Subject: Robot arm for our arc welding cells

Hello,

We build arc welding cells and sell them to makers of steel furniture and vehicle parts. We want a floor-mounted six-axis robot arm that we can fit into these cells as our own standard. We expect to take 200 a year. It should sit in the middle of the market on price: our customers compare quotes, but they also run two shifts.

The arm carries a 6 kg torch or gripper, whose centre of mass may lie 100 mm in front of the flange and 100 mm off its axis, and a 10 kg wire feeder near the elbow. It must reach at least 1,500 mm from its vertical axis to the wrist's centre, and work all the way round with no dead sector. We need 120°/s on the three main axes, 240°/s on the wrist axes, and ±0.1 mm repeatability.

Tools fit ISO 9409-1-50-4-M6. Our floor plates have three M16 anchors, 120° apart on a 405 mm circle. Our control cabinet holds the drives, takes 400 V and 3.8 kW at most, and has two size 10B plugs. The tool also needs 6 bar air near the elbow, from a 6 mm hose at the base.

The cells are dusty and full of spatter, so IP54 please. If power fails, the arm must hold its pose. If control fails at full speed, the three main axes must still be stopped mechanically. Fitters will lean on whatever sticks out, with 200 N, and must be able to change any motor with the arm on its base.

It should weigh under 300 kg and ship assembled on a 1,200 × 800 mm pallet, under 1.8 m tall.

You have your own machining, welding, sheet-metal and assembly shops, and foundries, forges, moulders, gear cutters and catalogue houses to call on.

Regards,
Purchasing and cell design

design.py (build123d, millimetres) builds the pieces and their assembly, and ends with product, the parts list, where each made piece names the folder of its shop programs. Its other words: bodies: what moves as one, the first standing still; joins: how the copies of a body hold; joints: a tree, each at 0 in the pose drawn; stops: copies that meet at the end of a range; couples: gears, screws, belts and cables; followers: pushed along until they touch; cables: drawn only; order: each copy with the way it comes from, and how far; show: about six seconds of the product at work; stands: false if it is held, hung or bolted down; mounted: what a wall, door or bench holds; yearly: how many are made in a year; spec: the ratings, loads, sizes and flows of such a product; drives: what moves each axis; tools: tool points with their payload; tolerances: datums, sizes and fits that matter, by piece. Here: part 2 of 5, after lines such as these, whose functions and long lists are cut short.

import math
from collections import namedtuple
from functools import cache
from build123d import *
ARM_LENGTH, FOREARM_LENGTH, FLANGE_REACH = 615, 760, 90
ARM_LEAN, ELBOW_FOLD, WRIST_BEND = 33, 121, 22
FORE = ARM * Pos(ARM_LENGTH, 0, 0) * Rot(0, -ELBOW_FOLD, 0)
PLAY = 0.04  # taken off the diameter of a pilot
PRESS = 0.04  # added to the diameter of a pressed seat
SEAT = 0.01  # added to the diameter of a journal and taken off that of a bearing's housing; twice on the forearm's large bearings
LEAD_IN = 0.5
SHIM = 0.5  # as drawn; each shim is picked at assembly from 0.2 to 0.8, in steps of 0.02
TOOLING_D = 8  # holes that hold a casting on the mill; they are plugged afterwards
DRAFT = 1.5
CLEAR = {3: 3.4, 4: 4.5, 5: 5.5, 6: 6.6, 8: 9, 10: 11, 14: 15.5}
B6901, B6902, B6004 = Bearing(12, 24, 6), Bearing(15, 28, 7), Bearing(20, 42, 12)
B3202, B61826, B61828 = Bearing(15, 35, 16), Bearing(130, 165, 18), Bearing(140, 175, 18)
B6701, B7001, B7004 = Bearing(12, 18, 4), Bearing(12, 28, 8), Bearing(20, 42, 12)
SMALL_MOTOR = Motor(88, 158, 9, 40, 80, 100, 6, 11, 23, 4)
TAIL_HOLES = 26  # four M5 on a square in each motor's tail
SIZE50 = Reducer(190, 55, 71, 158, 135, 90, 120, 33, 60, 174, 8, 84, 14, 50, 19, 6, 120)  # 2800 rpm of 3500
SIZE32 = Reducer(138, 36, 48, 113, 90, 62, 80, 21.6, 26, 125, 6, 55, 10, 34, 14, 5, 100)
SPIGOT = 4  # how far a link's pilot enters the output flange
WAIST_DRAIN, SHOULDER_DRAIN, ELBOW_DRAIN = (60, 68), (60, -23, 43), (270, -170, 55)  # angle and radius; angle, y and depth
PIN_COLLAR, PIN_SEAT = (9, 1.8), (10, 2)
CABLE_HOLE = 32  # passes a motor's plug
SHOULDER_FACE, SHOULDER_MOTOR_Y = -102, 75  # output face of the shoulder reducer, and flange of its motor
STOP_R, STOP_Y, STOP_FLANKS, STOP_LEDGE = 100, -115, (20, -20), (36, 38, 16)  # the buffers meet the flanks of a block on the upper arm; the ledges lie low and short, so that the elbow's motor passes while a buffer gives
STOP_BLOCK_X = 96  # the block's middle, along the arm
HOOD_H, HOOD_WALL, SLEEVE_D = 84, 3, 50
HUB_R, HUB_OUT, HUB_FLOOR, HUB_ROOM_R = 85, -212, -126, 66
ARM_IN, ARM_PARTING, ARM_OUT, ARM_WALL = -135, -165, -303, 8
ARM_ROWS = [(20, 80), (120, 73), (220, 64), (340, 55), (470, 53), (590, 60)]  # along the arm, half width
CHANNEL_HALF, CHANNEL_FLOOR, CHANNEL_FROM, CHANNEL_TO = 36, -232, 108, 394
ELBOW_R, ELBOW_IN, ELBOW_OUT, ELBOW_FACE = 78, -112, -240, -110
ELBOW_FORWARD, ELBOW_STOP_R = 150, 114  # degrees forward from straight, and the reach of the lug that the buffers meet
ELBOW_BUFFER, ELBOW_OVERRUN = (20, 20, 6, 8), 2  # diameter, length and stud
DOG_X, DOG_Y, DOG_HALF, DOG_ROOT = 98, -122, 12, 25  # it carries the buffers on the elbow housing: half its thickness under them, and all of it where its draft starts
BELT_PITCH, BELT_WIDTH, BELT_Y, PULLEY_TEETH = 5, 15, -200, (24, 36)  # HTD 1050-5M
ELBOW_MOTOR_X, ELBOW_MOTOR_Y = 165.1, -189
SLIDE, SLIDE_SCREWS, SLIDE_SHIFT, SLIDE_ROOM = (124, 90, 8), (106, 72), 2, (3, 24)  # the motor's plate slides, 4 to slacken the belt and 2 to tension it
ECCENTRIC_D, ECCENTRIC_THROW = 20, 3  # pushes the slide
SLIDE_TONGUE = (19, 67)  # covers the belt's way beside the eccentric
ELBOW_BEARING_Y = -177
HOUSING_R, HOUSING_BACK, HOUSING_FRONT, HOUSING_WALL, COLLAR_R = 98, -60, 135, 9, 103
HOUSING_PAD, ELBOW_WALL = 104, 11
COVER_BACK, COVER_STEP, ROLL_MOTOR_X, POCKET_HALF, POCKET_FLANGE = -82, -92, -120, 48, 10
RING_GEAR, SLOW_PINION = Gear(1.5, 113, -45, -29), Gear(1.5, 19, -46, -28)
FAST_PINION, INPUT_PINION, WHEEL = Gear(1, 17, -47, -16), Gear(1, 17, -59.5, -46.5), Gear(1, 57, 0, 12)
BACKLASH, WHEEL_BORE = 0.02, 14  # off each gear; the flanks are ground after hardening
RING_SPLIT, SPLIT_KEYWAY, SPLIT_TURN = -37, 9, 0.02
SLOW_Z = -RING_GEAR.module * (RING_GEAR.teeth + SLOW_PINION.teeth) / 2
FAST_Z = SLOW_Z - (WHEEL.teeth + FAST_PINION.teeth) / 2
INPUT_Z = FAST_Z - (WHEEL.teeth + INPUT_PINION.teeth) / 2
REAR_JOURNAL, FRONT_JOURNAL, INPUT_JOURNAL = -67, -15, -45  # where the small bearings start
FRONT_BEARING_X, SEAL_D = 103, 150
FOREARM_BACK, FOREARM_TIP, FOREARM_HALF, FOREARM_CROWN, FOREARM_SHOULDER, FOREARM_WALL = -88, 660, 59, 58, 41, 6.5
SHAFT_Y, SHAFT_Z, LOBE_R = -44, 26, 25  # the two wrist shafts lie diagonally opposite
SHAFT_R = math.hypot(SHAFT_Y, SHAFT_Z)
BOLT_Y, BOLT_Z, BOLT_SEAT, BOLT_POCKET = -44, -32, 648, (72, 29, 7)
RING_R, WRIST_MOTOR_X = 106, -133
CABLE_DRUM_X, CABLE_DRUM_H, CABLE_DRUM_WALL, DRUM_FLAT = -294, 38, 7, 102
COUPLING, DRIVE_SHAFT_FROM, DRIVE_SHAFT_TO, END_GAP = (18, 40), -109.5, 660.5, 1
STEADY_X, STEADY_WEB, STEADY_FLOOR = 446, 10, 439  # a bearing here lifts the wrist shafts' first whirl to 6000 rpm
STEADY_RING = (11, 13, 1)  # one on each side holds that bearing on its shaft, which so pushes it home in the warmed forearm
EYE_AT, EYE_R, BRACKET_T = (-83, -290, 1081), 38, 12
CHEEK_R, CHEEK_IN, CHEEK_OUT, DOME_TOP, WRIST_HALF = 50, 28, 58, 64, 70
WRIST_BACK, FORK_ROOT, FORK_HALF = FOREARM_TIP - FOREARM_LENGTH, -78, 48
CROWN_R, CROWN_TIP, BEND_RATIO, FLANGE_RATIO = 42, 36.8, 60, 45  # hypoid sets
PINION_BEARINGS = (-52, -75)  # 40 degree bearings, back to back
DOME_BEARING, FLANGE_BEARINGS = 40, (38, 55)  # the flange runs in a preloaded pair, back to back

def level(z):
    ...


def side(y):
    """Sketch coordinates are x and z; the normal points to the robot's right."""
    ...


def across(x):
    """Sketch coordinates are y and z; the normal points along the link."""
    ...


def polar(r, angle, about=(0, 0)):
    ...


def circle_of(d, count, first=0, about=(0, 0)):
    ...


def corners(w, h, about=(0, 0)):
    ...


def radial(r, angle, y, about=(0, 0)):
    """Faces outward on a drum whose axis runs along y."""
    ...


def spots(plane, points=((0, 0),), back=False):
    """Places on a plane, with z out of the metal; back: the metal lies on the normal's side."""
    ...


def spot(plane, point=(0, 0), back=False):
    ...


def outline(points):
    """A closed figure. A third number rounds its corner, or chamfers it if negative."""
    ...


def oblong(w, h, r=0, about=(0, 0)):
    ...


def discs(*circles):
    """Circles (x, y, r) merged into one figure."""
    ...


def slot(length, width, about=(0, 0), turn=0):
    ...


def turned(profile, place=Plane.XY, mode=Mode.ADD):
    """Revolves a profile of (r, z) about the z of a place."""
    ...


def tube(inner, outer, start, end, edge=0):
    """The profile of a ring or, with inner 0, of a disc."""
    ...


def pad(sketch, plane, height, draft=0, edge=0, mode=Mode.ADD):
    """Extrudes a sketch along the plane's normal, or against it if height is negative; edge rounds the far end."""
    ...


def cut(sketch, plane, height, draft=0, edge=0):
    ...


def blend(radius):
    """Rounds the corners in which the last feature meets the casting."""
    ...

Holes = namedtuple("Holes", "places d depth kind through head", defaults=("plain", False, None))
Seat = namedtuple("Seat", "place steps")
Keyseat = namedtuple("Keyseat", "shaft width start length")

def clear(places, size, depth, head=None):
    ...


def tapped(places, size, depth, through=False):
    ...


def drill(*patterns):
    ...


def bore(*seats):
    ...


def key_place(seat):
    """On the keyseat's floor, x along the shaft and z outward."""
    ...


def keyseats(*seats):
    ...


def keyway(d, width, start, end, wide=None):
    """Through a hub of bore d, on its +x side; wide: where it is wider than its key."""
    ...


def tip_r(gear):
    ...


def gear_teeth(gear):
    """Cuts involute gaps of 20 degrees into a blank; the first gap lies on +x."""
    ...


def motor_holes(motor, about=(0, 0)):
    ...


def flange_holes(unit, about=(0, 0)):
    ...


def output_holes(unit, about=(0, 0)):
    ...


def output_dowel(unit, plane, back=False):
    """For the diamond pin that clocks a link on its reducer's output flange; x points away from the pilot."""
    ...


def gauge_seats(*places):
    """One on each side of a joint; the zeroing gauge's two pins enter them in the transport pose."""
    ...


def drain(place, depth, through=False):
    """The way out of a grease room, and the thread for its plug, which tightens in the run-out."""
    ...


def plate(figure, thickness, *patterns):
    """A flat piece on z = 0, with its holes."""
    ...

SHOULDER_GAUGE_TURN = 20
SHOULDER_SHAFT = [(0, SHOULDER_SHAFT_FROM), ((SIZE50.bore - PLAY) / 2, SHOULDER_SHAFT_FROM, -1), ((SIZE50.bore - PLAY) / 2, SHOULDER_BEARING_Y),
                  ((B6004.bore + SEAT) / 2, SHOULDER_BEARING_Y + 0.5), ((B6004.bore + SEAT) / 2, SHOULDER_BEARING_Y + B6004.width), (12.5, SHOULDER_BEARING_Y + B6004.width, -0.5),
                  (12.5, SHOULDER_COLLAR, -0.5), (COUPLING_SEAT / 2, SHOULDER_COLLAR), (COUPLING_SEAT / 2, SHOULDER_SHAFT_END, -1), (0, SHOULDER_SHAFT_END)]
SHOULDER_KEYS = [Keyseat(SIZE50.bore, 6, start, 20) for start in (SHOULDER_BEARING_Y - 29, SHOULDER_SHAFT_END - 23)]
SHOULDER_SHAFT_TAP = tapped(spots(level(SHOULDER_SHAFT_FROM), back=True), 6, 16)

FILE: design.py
def make_shoulder_shaft():
    with BuildPart() as shaft:
        turned(SHOULDER_SHAFT)
        keyseats(*SHOULDER_KEYS)
        drill(SHOULDER_SHAFT_TAP)
    return shaft.part


# ---------------------------------------------------------------- upper arm
ELBOW = (ARM_LENGTH, 0)
ELBOW_FLANGE_Y, ELBOW_WEB_Y = ELBOW_FACE - SIZE32.flange_to, ELBOW_BEARING_Y - 19
SLIDE_Y = ELBOW_MOTOR_Y - SLIDE[2]
CHANNEL_MIDDLE = (CHANNEL_FROM + CHANNEL_TO) / 2
CHANNEL_SCREWS = corners(CHANNEL_TO - CHANNEL_FROM - 16, 2 * CHANNEL_HALF - 10)
HUB_HOLES = clear(spots(side(SHOULDER_FACE), output_holes(SIZE50), back=True), SIZE50.out_bolt, SHOULDER_FACE - HUB_FLOOR)
HUB_SPOTS = Holes(spots(side(HUB_FLOOR), output_holes(SIZE50)), 29, 2, "flat")
HUB_TAPS = tapped(spots(side(HUB_OUT), circle_of(147, 4, 45)), 4, 8)
ELBOW_COVER_TAPS = tapped(spots(side(ELBOW_OUT), circle_of(141, 3, 15, ELBOW)), 4, 8)
CHANNEL_TAPS = tapped(spots(side(ARM_OUT), [(CHANNEL_MIDDLE + x, z) for x, z in CHANNEL_SCREWS]), 4, 8)
ELBOW_SEAT = Seat(spot(side(ELBOW_IN), ELBOW, back=True), [(SIZE32.flange + 1, ELBOW_IN - ELBOW_FLANGE_Y), (SIZE32.pilot, ELBOW_IN - ELBOW_FLANGE_Y + 7, "fit"), (50, 61)])
ELBOW_TAPS = tapped(spots(side(ELBOW_FLANGE_Y), flange_holes(SIZE32, ELBOW), back=True), SIZE32.bolt, 15)
ELBOW_BEARING_SEAT = Seat(spot(side(ELBOW_WEB_Y), ELBOW), [(B3202.outside - SEAT, ELBOW_BEARING_Y - ELBOW_WEB_Y, "fit"), (30, 24)])
ELBOW_CLIP = (37, ELBOW_BEARING_Y - B3202.width - 1.6, ELBOW_BEARING_Y - B3202.width)  # groove for a DIN 472 ring
SLIDE_TAPS = tapped(spots(side(SLIDE_Y), corners(*SLIDE_SCREWS, (ELBOW_MOTOR_X + SLIDE_SHIFT, 0)), back=True), 5, 10)
SLIDE_FRONT = SLIDE_SHIFT + SLIDE[0] / 2
ECCENTRIC_TAP = tapped(spots(side(SLIDE_Y), [(ELBOW_MOTOR_X + SLIDE_FRONT + ECCENTRIC_D / 2, SLIDE_SCREWS[1] / 2)], back=True), 5, 14)
HUB_DOWEL = output_dowel(SIZE50, side(SHOULDER_FACE), back=True)._replace(head=PIN_SEAT)
ELBOW_GAUGE_TURN = 120
ARM_GAUGES = gauge_seats(radial(HUB_R - 1.5, SHOULDER_GAUGE_TURN - 90 - ARM_LEAN, SHOULDER_FACE - 10).location,
                         radial(ELBOW_R - 0.5, ELBOW_GAUGE_TURN + ELBOW_FOLD, ELBOW_IN - 8, ELBOW).location)
ARM_TOOLING = Holes(spots(side(CHANNEL_FLOOR), [(x, 0) for x in (165, 215, 340, 390, 440, 490)]), TOOLING_D, ARM_IN - CHANNEL_FLOOR, "plain", True)
ARM_CABLE_HOLE = Holes(spots(side(ARM_IN), [(290, 0)], back=True), CABLE_HOLE, ARM_IN - CHANNEL_FLOOR, "plain", True)
ELBOW_NIPPLE_TURN, ELBOW_NIPPLE_Y = 57, -140
ELBOW_NIPPLE_TAP = tapped([radial(ELBOW_R, ELBOW_NIPPLE_TURN, ELBOW_NIPPLE_Y, ELBOW).location], 6, 9, True)
ELBOW_DRAIN_WAY, ELBOW_DRAIN_TAP = drain(radial(ELBOW_R + 0.5, *ELBOW_DRAIN[:2], ELBOW).location, ELBOW_DRAIN[2])


def arm_section(x, half, wall=0):
    """Widest at the parting; it narrows to the channel on the outer side."""
    top = ARM_OUT if not wall else CHANNEL_FLOOR + wall
    lean = half + (CHANNEL_HALF - half) * (top - ARM_PARTING) / (ARM_OUT - ARM_PARTING)
    half_side = [(ARM_IN - wall, half - 4 - wall, 12 - wall), (ARM_PARTING, half - wall, 60), (top, lean - wall, 4 if wall else 0)]
    return across(x) * outline([*half_side, *[(y, -z, r) for y, z, r in half_side[::-1]]])


def lug_flanks(r):
    """The angles of the elbow lug's two flanks at a radius; each lies flat on its buffer as they meet."""
    beside = ELBOW_OVERRUN + math.degrees(math.asin((DOG_HALF + ELBOW_BUFFER[1]) / r))
    return 360 - ELBOW_FORWARD - beside, ELBOW_FOLD + beside


@cache
def arm_body():
    with BuildPart() as body:
        loft([arm_section(*row) for row in ARM_ROWS])
        cut(outline([(-10, HUB_OUT + 8), (HUB_R - 4, HUB_OUT + 8), (CHANNEL_FROM, ARM_OUT), (CHANNEL_FROM, -400), (-10, -400)]), level(-100), 200)
        cut(outline([(CHANNEL_TO, ARM_OUT), (ARM_LENGTH - ELBOW_R - 2, CHANNEL_FLOOR - 4), (700, CHANNEL_FLOOR - 4), (700, -400), (CHANNEL_TO, -400)]), level(-100), 200)
        cut(outline([(ARM_OUT - 1, 27), (CHANNEL_FLOOR, 25, 10), (CHANNEL_FLOOR, -25, 10), (ARM_OUT - 1, -27)]), across(0), 700)
        turned([(0, SHOULDER_FACE), (HUB_R - 2, SHOULDER_FACE), (HUB_R, ARM_PARTING), (HUB_R - 1.5, HUB_OUT, 2), (0, HUB_OUT)], spot(side(0), back=True))
        blend(6)
        turned([(0, ELBOW_IN), (ELBOW_R - 1, ELBOW_IN), (ELBOW_R + 0.5, ARM_PARTING), (ELBOW_R - 1, ELBOW_OUT), (0, ELBOW_OUT)], spot(side(0), ELBOW, back=True))
        blend(4)
        turned([(0, HUB_OUT - 60), (HUB_ROOM_R + 2, HUB_OUT - 60), (HUB_ROOM_R - 3, HUB_FLOOR, 6), (0, HUB_FLOOR)], spot(side(0), back=True), Mode.SUBTRACT)
        pad(oblong(36, STOP_FLANKS[0] - STOP_FLANKS[1] + 1, 3, (STOP_BLOCK_X, sum(STOP_FLANKS) / 2)), side(ARM_IN - 5), ARM_IN - 5 - SHOULDER_FACE + 2, DRAFT, 2)
        first, last = lug_flanks(ELBOW_STOP_R)
        back, front = (polar(70, angle, ELBOW) for angle in lug_flanks(70))
        lug = [back, *[(*polar(ELBOW_STOP_R, first + (last - first) * k / 3, ELBOW), 4) for k in range(4)], front]
        pad(outline(lug), side(ARM_PARTING), ARM_PARTING + 116, 1, 2)
        pad(outline(lug), side(ARM_PARTING), 14, 8, 2)
        for way in (1, -1):
            pad(Pos(*ELBOW) * Rot(0, 0, 8) * oblong(10, 28, 1.5, (ELBOW_R - 2, 0)), side(ARM_PARTING), way * 22, 2)
    return body.part


def slide_outline(behind=0, ahead=0, beside=0):
    """Notched for the stop block; with room behind, ahead and beside, it is the slide's pocket."""
    back, z, r = SLIDE_FRONT - SLIDE[0] - behind, SLIDE[1] / 2 + beside, 9 + behind / 2
    half = [(SLIDE_FRONT + ahead, z, r), (back, z, r), (back, 30 - beside / 2, r), (back + 13, 20 - beside / 2, 6)]
    return outline([*half, *[(u, -v, r) for u, v, r in half[::-1]]])


def motor_pocket(grow=0):
    return Pos(ELBOW_MOTOR_X, 0) * slide_outline(*(room + grow for room in (*SLIDE_ROOM, 2)))


@cache
def arm_room(stock=0):
    """The belt's way from the motor pocket to the elbow drum; stock stays on the faces that are machined."""
    pocket_end = ELBOW_MOTOR_X + SLIDE_FRONT + SLIDE_ROOM[1]
    with BuildPart() as room:
        loft([arm_section(x, half, ARM_WALL) for x, half in [(pocket_end + ARM_WALL, 62), *ARM_ROWS[3:5], (ARM_LENGTH - ELBOW_R - 4, 55)]])
        pad(outline([(ELBOW_MOTOR_X - 32, 27, 20), (ELBOW_MOTOR_X - 32, -27, 20), (ARM_LENGTH - 40, -35), (ARM_LENGTH - 40, 35)]), side(SLIDE_Y + 3.5), SLIDE_Y + 3.5 - CHANNEL_FLOOR - ARM_WALL)
        pad(motor_pocket(), side(SLIDE_Y + stock), SLIDE_Y + stock - ARM_IN - 1)
        mouth, pulley = SIZE32.flange / 2 - 2.5, ELBOW_R - 14
        turned([(0, ELBOW_IN + 4), (mouth, ELBOW_IN + 4), (mouth, ELBOW_FLANGE_Y + 3), (12, ELBOW_FLANGE_Y + 3), (12, ELBOW_WEB_Y - stock), (24 - stock / 2, ELBOW_WEB_Y - stock),
                (30, ELBOW_WEB_Y + 12, 4), (pulley, ELBOW_WEB_Y + 12, 6), (pulley, ELBOW_OUT - 4), (0, ELBOW_OUT - 4)], spot(side(0), ELBOW, back=True))
    return room.part


def make_upper_arm():
    with BuildPart() as arm:
        add(arm_body())
        add(arm_room(), mode=Mode.SUBTRACT)
        turned([(0, 0), ((SIZE50.recess - PLAY) / 2, 0), ((SIZE50.recess - PLAY) / 2, SPIGOT, -LEAD_IN), (0, SPIGOT)], spot(side(SHOULDER_FACE), back=True))
        bore(ELBOW_SEAT, ELBOW_BEARING_SEAT)
        turned(tube(0, ELBOW_CLIP[0] / 2, *ELBOW_CLIP[1:]), spot(side(0), ELBOW, back=True), Mode.SUBTRACT)
        drill(HUB_HOLES, HUB_SPOTS, HUB_DOWEL, HUB_TAPS, ELBOW_COVER_TAPS, CHANNEL_TAPS, ELBOW_TAPS, SLIDE_TAPS, ECCENTRIC_TAP, ARM_TOOLING, ARM_CABLE_HOLE, ELBOW_NIPPLE_TAP,
              ELBOW_DRAIN_WAY, ELBOW_DRAIN_TAP, ARM_GAUGES)
    return arm.part


COVER_T, NAME_T = 3, 1
HUB_COVER_R, ELBOW_COVER_R = 79, ELBOW_R - 1
HUB_COVER_HOLES = clear(spots(level(COVER_T), circle_of(147, 4, 45)), 4, COVER_T)
ELBOW_COVER_HOLES = Holes(spots(level(COVER_T), circle_of(141, 3, 15)), CLEAR[4], COVER_T, "sink", True, 9)
CHANNEL_COVER = (CHANNEL_TO - CHANNEL_FROM, 2 * CHANNEL_HALF, 2)
CHANNEL_COVER_HOLES = clear(spots(level(COVER_T), CHANNEL_SCREWS), 4, COVER_T)
MAKER_PLATE, TYPE_PLATE, WRIST_PLATE = (248, 54, 1), (142, 28, 1), (46, 18, 1)
TYPE_PLATE_X, TYPE_SCREWS = 398, [(-65, 0), (65, 0)]
TYPE_PLATE_HOLES = clear(spots(level(NAME_T), TYPE_SCREWS), 3, NAME_T)


def make_hub_cover():
    return plate(discs((0, 0, HUB_COVER_R)), COVER_T, HUB_COVER_HOLES)


def make_elbow_cover():
    return plate(discs((0, 0, ELBOW_COVER_R)), COVER_T, ELBOW_COVER_HOLES)


def make_channel_cover():
    return plate(oblong(*CHANNEL_COVER), COVER_T, CHANNEL_COVER_HOLES)


def make_maker_plate():
    return plate(oblong(*MAKER_PLATE), NAME_T)


def make_type_plate():
    return plate(oblong(*TYPE_PLATE), NAME_T, TYPE_PLATE_HOLES)


def make_wrist_plate():
    return plate(oblong(*WRIST_PLATE), NAME_T)


SLIDE_MOTOR_TAPS = tapped(spots(level(SLIDE[2]), motor_holes(SMALL_MOTOR)), SMALL_MOTOR.bolt, SLIDE[2], True)


def slide_openings():
    return [discs((0, 0, SMALL_MOTOR.pilot / 2 + 0.15)), *[slot(11, 6, at) for at in corners(*SLIDE_SCREWS, (SLIDE_SHIFT - 1, 0))]]


def make_motor_slide():
    with BuildPart() as slide:
        pad(slide_outline(), Plane.XY, SLIDE[2])
        reach, width = SLIDE_TONGUE
        pad(oblong(2 * reach, width, 9, (SLIDE_FRONT, (SLIDE[1] - width) / 2)), Plane.XY, SLIDE[2])
        for opening in slide_openings():
            cut(opening, Plane.XY, SLIDE[2])
        drill(SLIDE_MOTOR_TAPS)
    return slide.part


# z is the distance to the right of the arm's middle plane
WAVE_END, PULLEY_FROM, PULLEY_TO = SIZE32.length - ELBOW_FACE, B3202.width - ELBOW_BEARING_Y, BELT_WIDTH + 3 - BELT_Y
ELBOW_SHAFT = [(0, WAVE_END - 26), ((SIZE32.bore - PLAY) / 2, WAVE_END - 26, -1), ((SIZE32.bore - PLAY) / 2, WAVE_END), (9.5, WAVE_END, -0.5), (9.5, -ELBOW_BEARING_Y, -0.5),
               ((B3202.bore + SEAT) / 2, -ELBOW_BEARING_Y), ((B3202.bore + SEAT) / 2, PULLEY_FROM - 1), (SIZE32.bore / 2, PULLEY_FROM - 0.5),
               (SIZE32.bore / 2, PULLEY_TO - 0.3, -0.5), (0, PULLEY_TO - 0.3)]
ELBOW_KEYS = [Keyseat(SIZE32.bore, 5, start, 18) for start in (WAVE_END - 22, PULLEY_FROM + 3)]
ELBOW_SHAFT_TAP = tapped(spots(level(PULLEY_TO - 0.3)), 5, 11)
WAVE_TAP = tapped(spots(level(ELBOW_SHAFT[0][1]), back=True), 5, 11)  # holds the wave generator against its thrust


def make_elbow_shaft():
    with BuildPart() as shaft:
        turned(ELBOW_SHAFT)
        keyseats(*ELBOW_KEYS)
        drill(ELBOW_SHAFT_TAP, WAVE_TAP)
    return shaft.part


# ---------------------------------------------------------------- elbow housing and roll drive
TRAIN = [(0, SLOW_Z), (0, FAST_Z), (0, INPUT_Z)]
COVER_RING_SCREWS = [polar(95, a) for a in (30, 90, 150, 205, 335)]
COVER_TONGUE_SCREWS, COVER_DOWELS = [(-37, -170), (37, -170)], [polar(95, a) for a in (243, 297)]
POCKET_LOBES = [(INPUT_Z, 18, -33), (FAST_Z, 37, -39), (FAST_Z, 18.5, -3), (SLOW_Z, 38, -8), (SLOW_Z, 19.5, -2)]  # axis, radius and end of the swellings over the gears
POCKET_GUSSET = [(HOUSING_BACK + 2, -70), (HOUSING_BACK + 2, -118), (0, -82), (0, -70)]  # ties the pocket's flange to the housing
BRACKET = Plane(EYE_AT, (0, 1, 0)).location  # x runs from the eye to the housing
BRACKET_FOOT = -HOUSING_PAD - EYE_AT[1]
BRACKET_HOLES = clear(spots(across(BRACKET_FOOT - 7), [(-13, 32), (13, 32)], back=True), 6, 7)
ACCESSORY_AT, ACCESSORY, ACCESSORY_SCREWS = (31, -20), (178, 156, 3), corners(110, 76, (31, 0))
HOUSING_SEAT = Seat(spot(across(HOUSING_FRONT)), [(B61828.outside - 2 * SEAT, HOUSING_FRONT - FRONT_BEARING_X, "fit"), (166, 42)])
ROLL_SEATS = [Seat(spot(across(x), at, back=True), [(B6901.outside - SEAT, B6901.width, "fit"), (19, B6901.width + 1)]) for x, at in zip((FRONT_JOURNAL, FRONT_JOURNAL, INPUT_JOURNAL), TRAIN)]
COVER_TAPS = tapped(spots(across(HOUSING_BACK), COVER_RING_SCREWS, back=True), 5, 11)
TONGUE_TAPS = tapped(spots(across(HOUSING_BACK), COVER_TONGUE_SCREWS, back=True), 5, POCKET_FLANGE + 1, True)
HOUSING_DOWEL, HOUSING_PIN = (Holes(spots(across(HOUSING_BACK), [at], back=True), 6, 9, "ream", head=head) for at, head in zip(COVER_DOWELS, (None, PIN_SEAT)))
PAD_HOLES = clear(spots(side(ELBOW_FACE), output_holes(SIZE32)), SIZE32.out_bolt, ELBOW_WALL + 1)
PAD_SPOTS = Holes(spots(side(-75), output_holes(SIZE32), back=True), 20.5, -75 - ELBOW_FACE - ELBOW_WALL, "flat")
PAD_DOWEL = output_dowel(SIZE32, side(ELBOW_FACE))._replace(depth=8.5, head=PIN_SEAT)
HOUSING_GAUGE = gauge_seats(radial(58, ELBOW_GAUGE_TURN, ELBOW_FACE + 6).location)
ACCESS_D = 80
ACCESS_SEAT = Seat(spot(side(HOUSING_PAD), back=True), [(ACCESS_D, 28, "fit")])  # the way to the elbow's screws
ACCESSORY_TAPS = tapped(spots(side(HOUSING_PAD), ACCESSORY_SCREWS, back=True), 6, 11)
BRACKET_TAPS = tapped([FORE.inverse() * BRACKET * place * Pos(0, 0, -7) for place in BRACKET_HOLES.places], 6, 11)
DOG_TAP = tapped(spots(level(DOG_ROOT / 2), [(DOG_X, DOG_Y)]), 6, DOG_ROOT, True)
EARS = [(-88, 71), (88, 71)]
HOSE_EYE = Holes(spots(across(60), EARS[:1]), 7, 16, "plain", True)  # leads the air hose
OUTLET_TAP = tapped(spots(across(60), EARS[1:]), 8, 16, True)


def gear_rooms():
    """Each room of the gear pocket, and where its floor lies."""
    wheel = tip_r(WHEEL) + 2.5
    return [(discs((0, SLOW_Z, wheel), (0, FAST_Z, wheel), (0, INPUT_Z, 14)), INPUT_JOURNAL), (discs((0, SLOW_Z, wheel), (0, FAST_Z, 14)), FRONT_JOURNAL)]

@cache
def housing_body():
    with BuildPart() as body:
        turned([(0, HOUSING_BACK), (COLLAR_R, HOUSING_BACK), (COLLAR_R, HOUSING_BACK + 16, 6), (HOUSING_R, HOUSING_BACK + 26, 8), (HOUSING_R, HOUSING_FRONT), (0, HOUSING_FRONT)], across(0))
        for way in (1, -1):
            pad(outline([(HOUSING_BACK - 5, -70), (HOUSING_BACK - 5, INPUT_Z - 24), (HOUSING_BACK + POCKET_FLANGE, INPUT_Z - 23, 4), (HOUSING_BACK + POCKET_FLANGE + 2, -70)]), side(0), way * POCKET_HALF, 2, 3)
            pad(outline(POCKET_GUSSET), side(0), way * (POCKET_HALF - 3), 2, 2)
        for z, r, end in POCKET_LOBES:
            turned([(0, HOUSING_BACK), (r + 1, HOUSING_BACK), (r, end - 1, 4), (0, end + r / 16)], spot(across(0), (0, z)))
        split(bisect_by=across(HOUSING_BACK))
        turned([(0, 60), (59, 60), (57.5, -ELBOW_FACE), (0, -ELBOW_FACE)], side(0))
        blend(8)
        pad(oblong(140, 104, 14, (ACCESSORY_AT[0] - 8, 0)), side(60), 60 - HOUSING_PAD, 2)
        blend(8)
        pad(oblong(46, 62, 8, (110, 22)), side(-70), HOUSING_PAD - 70, 2)
        blend(6)
        pad(oblong(24, DOG_ROOT, 3, (DOG_X, 0)), side(-95), 38, 1, 2)
        for y, z in EARS:
            pad(oblong(17, 21, 3, (52, z)), side(y / 2), -y * 0.62, 1, 2)
            blend(6)
    return body.part


@cache
def housing_room():
    inside = HOUSING_R - HOUSING_WALL
    with BuildPart() as room:
        turned([(0, HOUSING_BACK - 4), (inside - 1, HOUSING_BACK - 4), (inside, FRONT_BEARING_X - 20, 5), (80, FRONT_BEARING_X - 10), (80, HOUSING_FRONT + 4), (0, HOUSING_FRONT + 4)], across(0))
        cut(discs((0, SLOW_Z, 19)), across(FRONT_JOURNAL - 3), 17)
    return room.part


def make_elbow_housing():
    with BuildPart() as housing:
        add(housing_body())
        add(housing_room(), mode=Mode.SUBTRACT)
        turned([(0, 0), ((SIZE32.recess - PLAY) / 2, 0), ((SIZE32.recess - PLAY) / 2, SPIGOT, -LEAD_IN), (0, SPIGOT)], side(ELBOW_FACE))
        for room, floor in gear_rooms():
            cut(room, across(HOUSING_BACK), floor - HOUSING_BACK)
        bore(HOUSING_SEAT, ACCESS_SEAT, *ROLL_SEATS)
        drill(COVER_TAPS, TONGUE_TAPS, HOUSING_DOWEL, HOUSING_PIN, PAD_HOLES, PAD_SPOTS, PAD_DOWEL, ACCESSORY_TAPS, BRACKET_TAPS, DOG_TAP, HOSE_EYE, OUTLET_TAP, HOUSING_GAUGE)
    return housing.part


COVER_SEATS = [Seat(spot(across(HOUSING_BACK), at), [(B6901.outside - SEAT, HOUSING_BACK - REAR_JOURNAL, "fit"), (20, depth)]) for at, depth in zip(TRAIN, (8, 8, 20))]
COVER_BEARING_SEAT = Seat(spot(across(COVER_BACK), back=True), [(B61826.outside - 2 * SEAT, B61826.width, "fit"), (157, HOUSING_BACK - COVER_BACK)])
ROLL_MOTOR_SEAT = Seat(spot(across(ROLL_MOTOR_X), TRAIN[2], back=True), [(SMALL_MOTOR.pilot, 4, "fit"), (30, 44)])
ROLL_MOTOR_TAPS = tapped(spots(across(ROLL_MOTOR_X), motor_holes(SMALL_MOTOR, TRAIN[2]), back=True), SMALL_MOTOR.bolt, 13)
COVER_RING_HOLES = clear(spots(across(COVER_BACK), COVER_RING_SCREWS, back=True), 5, HOUSING_BACK - COVER_BACK, (10, 6))
COVER_TONGUE_HOLES = clear(spots(across(ROLL_MOTOR_X), COVER_TONGUE_SCREWS, back=True), 5, HOUSING_BACK - ROLL_MOTOR_X, (10, 19))
COVER_DOWEL_HOLES = Holes(spots(across(HOUSING_BACK), COVER_DOWELS), 6, 9, "ream")
FILLER_X, FILLER_Y, FILLER_Z = -108, 22, -118  # grease goes in on one side and lets the old out on the other; the joint face takes flange sealant
FILLER_TAPS = tapped([spot(side(way * POCKET_HALF), (FILLER_X, FILLER_Z), back=way > 0) for way in (-1, 1)], 6, 10)
FILLER_WAYS = [Holes(FILLER_TAPS.places, 5, POCKET_HALF - FILLER_Y + 3),
               Holes(spots(across(HOUSING_BACK), [(way * FILLER_Y, FILLER_Z) for way in (-1, 1)]), 6, HOUSING_BACK - FILLER_X + 4)]
COVER_GAUGE = gauge_seats(spot(side(COLLAR_R), ((HOUSING_BACK + COVER_BACK) / 2, 0), back=True))


def cover_outlines():
    """The ring with the gear box, and the motor's plate behind them, as seen along the forearm."""
    end = INPUT_Z - 45
    with BuildSketch(mode=Mode.PRIVATE) as ring:
        Circle(COLLAR_R)
        add(outline([(POCKET_HALF, 0), (POCKET_HALF, end + 21, 8), (-POCKET_HALF, end + 21, 8), (-POCKET_HALF, 0)]))
        fillet([v for v in ring.vertices() if abs(math.hypot(v.X, v.Y) - COLLAR_R) < 0.01 and v.Y < -50], 11)
    with BuildSketch(mode=Mode.PRIVATE) as tongue:
        add(outline([(POCKET_HALF, -80), (POCKET_HALF, end, -7), (-POCKET_HALF, end, -7), (-POCKET_HALF, -80)]))
        Circle(RING_R + 3, mode=Mode.SUBTRACT)
    return ring.sketch, tongue.sketch


def make_gear_cover():
    ring, tongue = cover_outlines()
    with BuildPart() as cover:
        pad(ring, across(HOUSING_BACK), COVER_STEP - HOUSING_BACK)
        cut(discs((0, 0, RING_R + 3)), across(COVER_BACK), COVER_STEP - COVER_BACK)
        pad(tongue, across(COVER_STEP), ROLL_MOTOR_X - COVER_STEP)
        bore(COVER_BEARING_SEAT, ROLL_MOTOR_SEAT, *COVER_SEATS)
        drill(ROLL_MOTOR_TAPS, COVER_RING_HOLES, COVER_TONGUE_HOLES, COVER_DOWEL_HOLES, *FILLER_WAYS, FILLER_TAPS, COVER_GAUGE)
    return cover.part


def pinion_profile(gear, start, end, seats, tail=()):
    """A pinion between two journals; seats: the diameters behind and in front of the teeth."""
    journal, (rear, front) = (B6901.bore + SEAT) / 2, (d / 2 for d in seats)
    return [*(tail or [(0, start), (journal, start, -0.5)]), (journal, REAR_JOURNAL + B6901.width), (rear, REAR_JOURNAL + B6901.width, -0.3), (rear, gear.start), (tip_r(gear), gear.start),
            (tip_r(gear), gear.end), (front, gear.end), (front, end, -0.3), (journal, end), (journal, end + B6901.width, -0.5), (0, end + B6901.width)]


INPUT_END, INPUT_SHOULDER, COLLAR_D = ROLL_MOTOR_X + SMALL_MOTOR.shaft_length + 1, ROLL_MOTOR_X + 4 + COUPLING[1], 13.8
INPUT_SHAFT = pinion_profile(INPUT_PINION, None, INPUT_JOURNAL, (COLLAR_D, COLLAR_D), [
    (0, INPUT_END), ((SMALL_MOTOR.shaft + SEAT) / 2, INPUT_END, -0.5), ((SMALL_MOTOR.shaft + SEAT) / 2, INPUT_SHOULDER), ((B6901.bore + SEAT) / 2, INPUT_SHOULDER + 0.5)])
FAST_SHAFT = pinion_profile(FAST_PINION, REAR_JOURNAL, FRONT_JOURNAL, (WHEEL_BORE + PRESS, COLLAR_D))
SLOW_SHAFT = pinion_profile(SLOW_PINION, REAR_JOURNAL, FRONT_JOURNAL, (COLLAR_D, WHEEL_BORE + PRESS))
INPUT_KEY = Keyseat(SMALL_MOTOR.shaft, 4, INPUT_END + 3, 14)
FAST_KEY, SLOW_KEY = Keyseat(WHEEL_BORE, 5, FAST_PINION.start - 11.5, 10), Keyseat(WHEEL_BORE, 5, SLOW_PINION.end + 1.5, 10)
WHEEL_BLANK = [(WHEEL_BORE / 2, WHEEL.start, -LEAD_IN), (tip_r(WHEEL), WHEEL.start), (tip_r(WHEEL), WHEEL.end), (WHEEL_BORE / 2, WHEEL.end, -LEAD_IN)]
RING_HUB, REAR_SEAT, FRONT_SEAT = COVER_BACK + B61826.width + SHIM, B61826.bore + 2 * SEAT, B61828.bore + 2 * SEAT  # the shim sets the preload of the forearm's bearings
FIXED_TEETH, SET_TEETH = RING_GEAR._replace(end=RING_SPLIT), RING_GEAR._replace(start=RING_SPLIT)
RING_GEAR_BORE = REAR_SEAT + PLAY
RING_BLANK = [(RING_GEAR_BORE / 2, RING_HUB, -LEAD_IN), (70.5, RING_HUB), (70.5, RING_HUB + 2), (72.5, RING_HUB + 2, -0.5), (72.5, RING_GEAR.start),
              (tip_r(RING_GEAR), RING_GEAR.start), (tip_r(RING_GEAR), RING_SPLIT), (RING_GEAR_BORE / 2, RING_SPLIT, -LEAD_IN)]
SPLIT_BLANK = [(RING_GEAR_BORE / 2, RING_SPLIT, -LEAD_IN), (tip_r(RING_GEAR), RING_SPLIT), (tip_r(RING_GEAR), RING_GEAR.end), (RING_GEAR_BORE / 2, RING_GEAR.end, -LEAD_IN)]


def pinion_shaft(profile, gear, key):
    with BuildPart() as shaft:
        turned(profile)
        gear_teeth(gear)
        keyseats(key)
    return shaft.part


def make_input_pinion():
    return pinion_shaft(INPUT_SHAFT, INPUT_PINION, INPUT_KEY)


def make_fast_countershaft():
    return pinion_shaft(FAST_SHAFT, FAST_PINION, FAST_KEY)


def make_slow_countershaft():
    return pinion_shaft(SLOW_SHAFT, SLOW_PINION, SLOW_KEY)


def make_roll_wheel():
    with BuildPart() as wheel:
        turned(WHEEL_BLANK)
        gear_teeth(WHEEL)
        keyway(WHEEL_BORE, 5, WHEEL.start, WHEEL.end)
    return wheel.part


def make_ring_gear():
    with BuildPart() as ring:
        turned(RING_BLANK)
        gear_teeth(FIXED_TEETH)
        keyway(B61826.bore, 8, RING_HUB, RING_SPLIT)
    return ring.part


def make_setting_gear():
    with BuildPart() as ring:
        turned(SPLIT_BLANK)
        gear_teeth(SET_TEETH)
        keyway(B61826.bore, 8, RING_SPLIT, RING_GEAR.end, SPLIT_KEYWAY)
    return ring.part


EYE_SEAT = Seat(spot(Plane.XY), [(SLEEVE_D + 2, BRACKET_T)])


def bracket_outlines():
    """Plate, block and foot, each with its height."""
    with BuildSketch(mode=Mode.PRIVATE) as flat:
        Circle(EYE_R)
        add(outline([(0, 22), (0, -22), (BRACKET_FOOT, -22), (BRACKET_FOOT, 22)]))
        fillet([v for v in flat.vertices() if abs(abs(v.Y) - 22) < 0.01 and v.X < EYE_R], 20)
    return [(flat.sketch, 0), (oblong(BRACKET_FOOT - 88, 44, 0, (BRACKET_FOOT / 2 + 44, 0)), 22), (oblong(7, 44, 0, (BRACKET_FOOT - 3.5, 0)), 40)]


def make_hose_bracket():
    with BuildPart() as bracket:
        for figure, top in bracket_outlines():
            pad(figure, level(-BRACKET_T), BRACKET_T + top)
        bore(EYE_SEAT)
        drill(BRACKET_HOLES)
    return bracket.part


ACCESSORY_HOLES = clear(spots(level(ACCESSORY[2]), ACCESSORY_SCREWS), 6, ACCESSORY[2])
ACCESSORY_GRID = Holes(spots(level(ACCESSORY[2]), [(x, z) for x in (-45, 46, 94, 108) for z in (-84, -66)]), 5, ACCESSORY[2], "plain", True)


def accessory_outline():
    return oblong(*ACCESSORY[:2], 4, ACCESSORY_AT)


def make_accessory_plate():
    return plate(accessory_outline(), ACCESSORY[2], ACCESSORY_HOLES, ACCESSORY_GRID)


# ---------------------------------------------------------------- forearm and wrist motors
SHAFTS = [(SHAFT_Y, SHAFT_Z), (-SHAFT_Y, -SHAFT_Z)]
BOLTS = [(BOLT_Y, BOLT_Z), (-BOLT_Y, -BOLT_Z)]
HALVES = [Location(), Rot(180, 0, 0)]
COLLAR_FROM, BULKHEAD, TIP_WALL = FRONT_BEARING_X + B61828.width, 22, 28
NECK_BORE_R, COLLAR_BORE_R = 59, 66  # the core swells under the seal's collar, so that the wall stays even
FOREARM_REAR = [(0, FOREARM_BACK), (REAR_SEAT / 2, FOREARM_BACK, -1), (REAR_SEAT / 2, RING_GEAR.end), (67.5, RING_GEAR.end, -0.5), (67.5, FRONT_BEARING_X - 2),
                (FRONT_SEAT / 2, FRONT_BEARING_X - 2, -1), (FRONT_SEAT / 2, COLLAR_FROM), (SEAL_D / 2, COLLAR_FROM, -1), (SEAL_D / 2, HOUSING_FRONT + 2), (48, HOUSING_FRONT + 14), (0, HOUSING_FRONT + 14)]
RING_SCREWS = [polar(54, a) for a in (54, 90, 126, 234, 270, 306)]
RING_DOWEL = [(0, 30)]
RING_KEY = Keyseat(B61826.bore, 8, RING_HUB + 7.5, 25)


def diagonal(x):
    """Looking forward along the forearm, with x toward the right wrist shaft."""
    return Plane((x, 0, 0), (0, SHAFT_Y, SHAFT_Z), (-1, 0, 0))


def train(z=0):
    """On a shaft of the roll drive, with x toward the motor."""
    return Plane((0, 0, z), (0, 0, -1), (1, 0, 0)).location


RING_TAPS = tapped(spots(diagonal(FOREARM_BACK), RING_SCREWS), 6, 13)
FOREARM_DOWEL = Holes(spots(diagonal(FOREARM_BACK), RING_DOWEL), 6, 10, "fit")
FOREARM_CENTRE = Holes(spots(diagonal(FOREARM_BACK)), 4, 8, "sink", False, 8)  # for the tailstock
SLEEVE_SEATS = Holes(spots(across(FOREARM_TIP), SHAFTS), 22, TIP_WALL + 1, "fit")
STEADY_WAYS = Holes(spots(across(STEADY_X), SHAFTS), 15.5, STEADY_WEB, "sink", True, B6701.outside + 1.5)  # through the web, with a lead-in for the bearing
STEADY_SEATS = Holes(SLEEVE_SEATS.places, B6701.outside - SEAT, FOREARM_TIP - STEADY_FLOOR, "fit")  # in line with the sleeves' seats
WRIST_BOLT_HOLES = clear(spots(across(FOREARM_TIP), BOLTS), 8, FOREARM_TIP - BOLT_SEAT + 1)
TYPE_FLAT = Plane((TYPE_PLATE_X, 0, 1 - FOREARM_CROWN), (1, 0, 0), (0, 0, -1))
TYPE_TAPS = tapped(spots(TYPE_FLAT, TYPE_SCREWS), 3, FOREARM_WALL, True)
LOBE_TAPS = tapped([half * Plane((FOREARM_TIP - 16, *polar(LOBE_R, a, SHAFTS[0])), (1, 0, 0), (0, *polar(1, a))).location for half in HALVES for a in (90, 145)], 6, LOBE_R - 9, True)


def forearm_section(wall=0):
    """Flat sides under a crowned top and bottom."""
    y, z, crown = FOREARM_HALF - wall, FOREARM_SHOULDER - wall * 0.6, FOREARM_CROWN - wall
    with BuildSketch(mode=Mode.PRIVATE) as section:
        with BuildLine():
            for way in (1, -1):
                ThreePointArc((y, way * z), (0, way * crown), (-y, way * z))
                Line((way * y, z), (way * y, -z))
        make_face()
        fillet(section.vertices(), 9 - wall / 2)
    return section.sketch


def bolt_pocket(half):
    """The outline of the pocket for a wrist bolt's head, and the plane of its floor."""
    length, width, under = BOLT_POCKET
    return outline([(*p, 4.2 if p[0] == BOLT_SEAT else 14) for p in corners(length, width, (BOLT_SEAT - length / 2, BOLT_Z + 4))]), Plane(half * side(BOLT_Y + under).location)


@cache
def forearm_body():
    with BuildPart() as body:
        pad(forearm_section(), across(COLLAR_FROM + 5), FOREARM_TIP - COLLAR_FROM - 5)
        for place in spots(across(0), SHAFTS):
            turned([(0, 560), (8, 560), (LOBE_R, 622, 90), (LOBE_R, FOREARM_TIP), (0, FOREARM_TIP)], place)
        turned(FOREARM_REAR, across(0))
        blend(8)
    return body.part


@cache
def forearm_room():
    with BuildPart() as room:
        turned([(0, FOREARM_BACK + BULKHEAD), (NECK_BORE_R, FOREARM_BACK + BULKHEAD, 3), (NECK_BORE_R, COLLAR_FROM - 8), (COLLAR_BORE_R, COLLAR_FROM + 4, 4), (COLLAR_BORE_R, COLLAR_FROM + 9, 4),
                (45, COLLAR_FROM + 18), (0, COLLAR_FROM + 18)], across(0))
        pad(forearm_section(FOREARM_WALL), across(COLLAR_FROM), FOREARM_TIP - TIP_WALL - COLLAR_FROM)
        for r, start, end in ((9.5, FOREARM_BACK - 4, COLLAR_FROM), (10, COLLAR_FROM, FOREARM_TIP - TIP_WALL)):  # grooves that keep the wall clear of the wrist shafts
            pad(discs(*[(*at, r) for at in SHAFTS]), across(start), end - start)
        for y, z in SHAFTS:
            cut(oblong(40, 56, 12, (y + math.copysign(6, y), z + math.copysign(14, z))), across(STEADY_X), -STEADY_WEB)
        cut(oblong(24, 20, 5, (0, -63)), across(FOREARM_BACK), RING_GEAR.end - FOREARM_BACK)
        for y, z in BOLTS:
            cut(oblong(40, 52, 7, (y * 1.16, z * 1.04)), across(BOLT_SEAT - BOLT_POCKET[0] - 7), BOLT_POCKET[0] + 24)
        pad(discs((38, 0, 20.5), (-38, 0, 20.5)), diagonal(FOREARM_BACK - 4), -BULKHEAD - 10)
        pad(discs((0, 0, 22)), across(FOREARM_TIP + 4), -TIP_WALL - 10)
    return room.part


def make_forearm():
    with BuildPart() as forearm:
        add(forearm_body())
        add(forearm_room(), mode=Mode.SUBTRACT)
        for half in HALVES:
            cut(*bolt_pocket(half), 40)
        cut(oblong(TYPE_PLATE[0] + 8, 40, 8), TYPE_FLAT, 5)
        cut(slot(RING_KEY.length, RING_KEY.width), Plane(train() * key_place(RING_KEY)), 10)
        drill(SLEEVE_SEATS, STEADY_WAYS, STEADY_SEATS, RING_TAPS, FOREARM_DOWEL, FOREARM_CENTRE, WRIST_BOLT_HOLES, TYPE_TAPS, LOBE_TAPS)
    return forearm.part


# z runs backward from the rear bearing
RING_H, RING_FLOOR = COVER_BACK - WRIST_MOTOR_X, COVER_BACK - FOREARM_BACK + 0.5  # clear of the forearm's end, so that the screws clamp bearing and ring gear
RING_BORE = B61826.bore + 0.18
MOTOR_RING = [(0, RING_FLOOR), (RING_BORE / 2, RING_FLOOR), (RING_BORE / 2, 0, -LEAD_IN), (70, 0), (70, 1.5), (RING_R, 1.5, -0.5), (RING_R, RING_H, -1), (0, RING_H)]
WRIST_MOTORS = [(SHAFT_R, 0), (-SHAFT_R, 0)]
RING_SEATS = [Seat(place, [(SMALL_MOTOR.pilot, 4, "fit"), (26, RING_H - RING_FLOOR + 1)]) for place in spots(level(RING_H), WRIST_MOTORS)]
RING_MOTOR_TAPS = tapped(spots(level(RING_H), [p for at in WRIST_MOTORS for p in motor_holes(SMALL_MOTOR, at)]), SMALL_MOTOR.bolt, 13)
RING_HOLES = clear(spots(level(RING_H), RING_SCREWS), 6, RING_H - RING_FLOOR, (11, RING_H - RING_FLOOR - 19))
RING_DOWEL_HOLE = Holes(spots(level(RING_FLOOR), RING_DOWEL, back=True), 6, 9, "ream")
RING_POCKETS = Holes(spots(level(1.5), [polar(88, a) for a in (60, 90, 120, 240, 270, 300)], back=True), 25, 40, "flat")  # save weight
RING_GAUGE = gauge_seats(diagonal(COVER_BACK).location.inverse() * spot(side(RING_R), (COVER_BACK - 10, 0), back=True))


def make_motor_ring():
    with BuildPart() as ring:
        turned(MOTOR_RING)
        bore(*RING_SEATS)
        drill(RING_MOTOR_TAPS, RING_HOLES, RING_DOWEL_HOLE, RING_POCKETS, RING_GAUGE)
    return ring.part


DRIVE_SHAFT_LENGTH = DRIVE_SHAFT_TO - DRIVE_SHAFT_FROM
DRIVE_BAR, DRIVE_ENDS = 12, [(0, COUPLING[1] / 2 + 1), (DRIVE_SHAFT_LENGTH - COUPLING[1] / 2, DRIVE_SHAFT_LENGTH)]
DRIVE_JOURNAL = SMALL_MOTOR.shaft + 2 * SEAT
DRIVE_KEYS = [Keyseat(SMALL_MOTOR.shaft, 4, start, 14) for start in (2.5, DRIVE_SHAFT_LENGTH - 16.5)]
STEADY_RINGS = (STEADY_FLOOR - STEADY_RING[2], STEADY_FLOOR + B6701.width)
DRIVE_GROOVES = [(x - DRIVE_SHAFT_FROM - 0.05, x - DRIVE_SHAFT_FROM + STEADY_RING[2] + 0.05) for x in STEADY_RINGS]


def make_drive_shaft():
    with BuildPart() as shaft:
        turned(tube(0, DRIVE_BAR / 2, DRIVE_ENDS[0][1], DRIVE_ENDS[1][0]))
        for end in DRIVE_ENDS:
            turned(tube(0, DRIVE_JOURNAL / 2, *end))
        for groove in DRIVE_GROOVES:
            turned(tube(STEADY_RING[0] / 2, DRIVE_BAR, *groove), mode=Mode.SUBTRACT)
        keyseats(*DRIVE_KEYS)
    return shaft.part


DRUM_AT = Plane((CABLE_DRUM_X, 0, 0), (0, 0, -1), (-1, 0, 0)).location  # z backward, x toward the roll motor
HUB_D, DRUM_FLOOR, LID_T = 96, 4, 1.5
CABLE_DRUM = [(HUB_D / 2 + 2, 0, -0.5), (RING_R, 0, -0.5), (RING_R, CABLE_DRUM_H, -0.5), (RING_R - CABLE_DRUM_WALL, CABLE_DRUM_H, -0.5), (RING_R - CABLE_DRUM_WALL, DRUM_FLOOR), (HUB_D / 2 + 2, DRUM_FLOOR, -0.5)]
LID_SCREWS = circle_of(2 * RING_R - CABLE_DRUM_WALL, 4, 60)
LID_TAPS = tapped(spots(level(CABLE_DRUM_H), LID_SCREWS), 3, 7)
LID_HOLES = clear(spots(level(LID_T), LID_SCREWS), 3, LID_T)
DRUM_TAPS = tapped(spots(across(DRUM_FLAT), [(22, 12), (22, 28)]), 5, 8, True)
DRUM_NOTCH, DRUM_NOTCH_DEPTH = (36, 28, 8, (DRUM_FLAT - 2, -14)), 26  # the cables come in here


def make_cable_drum():
    with BuildPart() as drum:
        turned(CABLE_DRUM)
        cut(oblong(10, 80, 0, (DRUM_FLAT + 5, 0)), Plane.XY, CABLE_DRUM_H)
        cut(oblong(*DRUM_NOTCH), level(CABLE_DRUM_H), -DRUM_NOTCH_DEPTH)
        drill(LID_TAPS, DRUM_TAPS)
    return drum.part


def lid_outline():
    with BuildSketch(mode=Mode.PRIVATE) as lid:
        Circle(RING_R)
        add(oblong(10, 80, 0, (DRUM_FLAT + 5, 0)), mode=Mode.SUBTRACT)
    return lid.sketch


def make_drum_lid():
    return plate(lid_outline(), LID_T, LID_HOLES)


MOTOR_TAILS, CORE_H, CORE_R, CORE_BORE, CORE_FLANGE = WRIST_MOTOR_X - SMALL_MOTOR.length, 36, 28, 44, 8
CABLE_CORE = [(CORE_BORE / 2, 0, -1), (HUB_D / 2, 0, -1), (HUB_D / 2, CORE_FLANGE, -1), (CORE_R, CORE_FLANGE), (CORE_R, CORE_H, -1), (CORE_BORE / 2, CORE_H, -1)]
CORE_HOLES = clear(spots(level(CORE_FLANGE), corners(2 * (SHAFT_R - TAIL_HOLES), 2 * TAIL_HOLES)), 5, CORE_FLANGE, (10, 3))
CORE_SLOT, CORE_SLOT_TURN = 9.5, 205  # the two cables are pressed into it from above; it pinches them and takes the bands' pull


def core_slot():
    return Rot(0, 0, CORE_SLOT_TURN) * oblong(CORE_R, CORE_SLOT, 0, (CORE_BORE / 2, 0))


def make_cable_core():  # turns with the wrist motors and takes up their cables
    with BuildPart() as core:
        turned(CABLE_CORE)
        cut(core_slot(), level(CORE_FLANGE), CORE_H)
        drill(CORE_HOLES)
    return core.part


ROLL_TAIL, GUIDE_Y, GUIDE_T, GUIDE_FLANGE = ROLL_MOTOR_X - SMALL_MOTOR.length, -46, 5, 9
GUIDE_TOP, GUIDE_WINDOW, GUIDE_SLOT = CABLE_DRUM_X - CABLE_DRUM_H, (-298, -146), 12  # the cables are laid in through the slot, with their plugs on
GUIDE_MOTOR_HOLES = clear(spots(across(ROLL_TAIL - 8), [(-TAIL_HOLES, INPUT_Z + way * TAIL_HOLES) for way in (1, -1)], back=True), 5, 8)
GUIDE_DRUM_HOLES = clear([DRUM_AT * place * Pos(0, 0, GUIDE_FLANGE) for place in DRUM_TAPS.places], 5, GUIDE_FLANGE)


@cache
def guide_body():
    """A web beside the roll motor, two ribs that lead the cables, a foot on the motor's tail and a flange for the drum."""
    with BuildPart() as guide:
        pad(outline([(ROLL_TAIL, -208), (ROLL_TAIL - 9, -208, 3), (-318, -172, 20), (GUIDE_TOP, -132, 20), (GUIDE_TOP, -DRUM_FLAT), (CABLE_DRUM_X, -DRUM_FLAT), (CABLE_DRUM_X, -114, 4),
                     (-224, -134, 4), (-212, -178, 4), (ROLL_TAIL, -186)]), side(GUIDE_Y), GUIDE_T)
        cut(oblong(32, 28, 6, GUIDE_WINDOW), side(GUIDE_Y), GUIDE_T)
        cut(oblong(40, GUIDE_SLOT, 0, (GUIDE_WINDOW[0] - 20, GUIDE_WINDOW[1] + 14 - GUIDE_SLOT / 2)), side(GUIDE_Y), GUIDE_T)
        pad(outline([(-212, -177), (-311, -177), (-325, -148), (-320, -146), (-307, -171), (-214, -171)]), side(GUIDE_Y - 1), 22, 0, 1.5)
        pad(outline([(-224, -135), (CABLE_DRUM_X - 2, -114), (CABLE_DRUM_X - 2, -DRUM_FLAT - 2), (CABLE_DRUM_X - 8, -DRUM_FLAT - 2), (CABLE_DRUM_X - 8, -120), (-223, -141)]), side(GUIDE_Y - 1), 22, 0, 1.5)
        pad(oblong(8, 70, 0, (ROLL_TAIL - 4, INPUT_Z)), side(GUIDE_Y - 1), -30)
        pad(oblong(CABLE_DRUM_H, GUIDE_FLANGE, 0, (CABLE_DRUM_X - CABLE_DRUM_H / 2, -DRUM_FLAT - GUIDE_FLANGE / 2)), side(GUIDE_Y - 1), -34)
    return guide.part


def make_cable_guide():
    with BuildPart() as guide:
        add(guide_body())
        drill(GUIDE_MOTOR_HOLES, GUIDE_DRUM_HOLES)
    return guide.part


# ---------------------------------------------------------------- wrist
ROOT_X = (WRIST_BACK + FORK_ROOT) / 2
CAP_SCREWS = circle_of(41, 6, 0)
CHEEK_SEAT = Seat(spot(side(-CHEEK_IN), back=True), [(2 * CROWN_R + 8, 4, "fit"), (2 * CROWN_R + 3, 10), (44, 11.5), (B6902.outside - SEAT, DOME_TOP - CHEEK_IN, "fit")])
PINION_SEAT = Seat(spot(across(WRIST_BACK), SHAFTS[0], back=True), [(B7001.outside - SEAT, PINION_BEARINGS[0] + B7001.width + SHIM - WRIST_BACK, "fit")])
PINION_ROOM = Holes([PINION_SEAT.place], 19, 85, "flat")
CAP_TAPS = tapped(spots(side(-DOME_TOP), CAP_SCREWS), 3, 6)
CROSS_HOLE = clear(spots(side(-CHEEK_OUT), [(ROOT_X, -10)]), 6, CHEEK_OUT, (11, CHEEK_OUT - 19))
CROSS_TAP = tapped(spots(side(0), [(ROOT_X, 10)], back=True), 6, 13)
HALF_DOWELS = Holes(spots(side(0), [(ROOT_X, -36), (ROOT_X, 36)], back=True), 6, 9, "ream")
HALF_BOLT_HOLE = Holes(spots(across(WRIST_BACK), BOLTS[:1], back=True), CLEAR[8], 26)
GREASE_SPOT = Holes(spots(side(-DOME_TOP), [(-34, SHAFT_Z)]), 9, 4, "flat")
GREASE_TAP = tapped(spots(side(4 - DOME_TOP), [(-34, SHAFT_Z)]), 4, 8, True)
NUT_X = WRIST_BACK + 13
WRIST_GAUGE = gauge_seats(spot(level(FORK_HALF), (FORK_ROOT + 20, -CHEEK_IN - 7)))


@cache
def wrist_body():
    with BuildPart() as body:
        pad(outline([(0, FORK_HALF), (-CHEEK_OUT, FORK_HALF, 14), (-CHEEK_OUT, -FORK_HALF, 18), (0, -FORK_HALF)]), across(WRIST_BACK), -WRIST_BACK - 30)
        with BuildPart(mode=Mode.PRIVATE) as neck:
            loft([across(x) * outline([(-CHEEK_IN, z), (-y, z, r), (-y, -z, r + 4), (-CHEEK_IN, -z)])
                  for x, y, z, r in ((WRIST_BACK + 70, CHEEK_OUT, FORK_HALF, 14), (-5, CHEEK_OUT - 10, FORK_HALF - 4, 10))])
        add(neck.part)
        turned([(0, WRIST_BACK), (21.5, WRIST_BACK), (20.5, -55, 80), (14, -14, 6), (0, -14)], spot(across(0), SHAFTS[0]))
        cut(outline([(FORK_ROOT, 10), (FORK_ROOT, -CHEEK_IN, 5), (10, -CHEEK_IN), (10, 10)]), level(-60), 120)
        turned([(0, CHEEK_IN), (CHEEK_R, CHEEK_IN), (CHEEK_R, 53, 24), (27, DOME_TOP), (0, DOME_TOP)], side(0))
        cut(oblong(14, 13.6, 0, (NUT_X + 7, BOLT_Z)), side(BOLT_Y + 8), 40)
    return body.part


def make_wrist_half():
    with BuildPart() as half:
        add(wrist_body())
        bore(CHEEK_SEAT, PINION_SEAT)
        drill(PINION_ROOM, CAP_TAPS, CROSS_HOLE, CROSS_TAP, HALF_DOWELS, HALF_BOLT_HOLE, GREASE_SPOT, GREASE_TAP, WRIST_GAUGE)
    return half.part


CAP_FOOT = DOME_BEARING + B6902.width + SHIM  # the shims under the two caps set the crown wheels' place and their bearings' preload
WRIST_CAP = [(0, DOME_TOP - 2), (11.5, DOME_TOP - 2), (11.5, CAP_FOOT), ((B6902.outside - PLAY) / 2, CAP_FOOT, -LEAD_IN), ((B6902.outside - PLAY) / 2, DOME_TOP), (26, DOME_TOP),
             (26, DOME_TOP + 4, 2.5), (16, DOME_TOP + 4), (16, WRIST_HALF, -1), (0, WRIST_HALF)]
CAP_HOLES = clear(spots(level(DOME_TOP + 4), CAP_SCREWS), 3, 4, (6, 2))


def make_wrist_cap():
    with BuildPart() as cap:
        turned(WRIST_CAP)
        drill(CAP_HOLES)
    return cap.part


PINION_SEAL = (16, 22, 3)  # between the two bearings; it runs on their spacer and keeps the gears' grease out of the forearm
# The pinion's nut draws its bearings up to this spacer, which is faced to give their preload; a shim before and behind them sets the pinion's depth
PINION_SPACER = tube(B7001.bore / 2 + 0.05, PINION_SEAL[0] / 2, PINION_BEARINGS[1] + B7001.width, PINION_BEARINGS[0], 0.3)
SLEEVE_END, NUT_ROOM = PINION_BEARINGS[1] - SHIM, (23, 8)
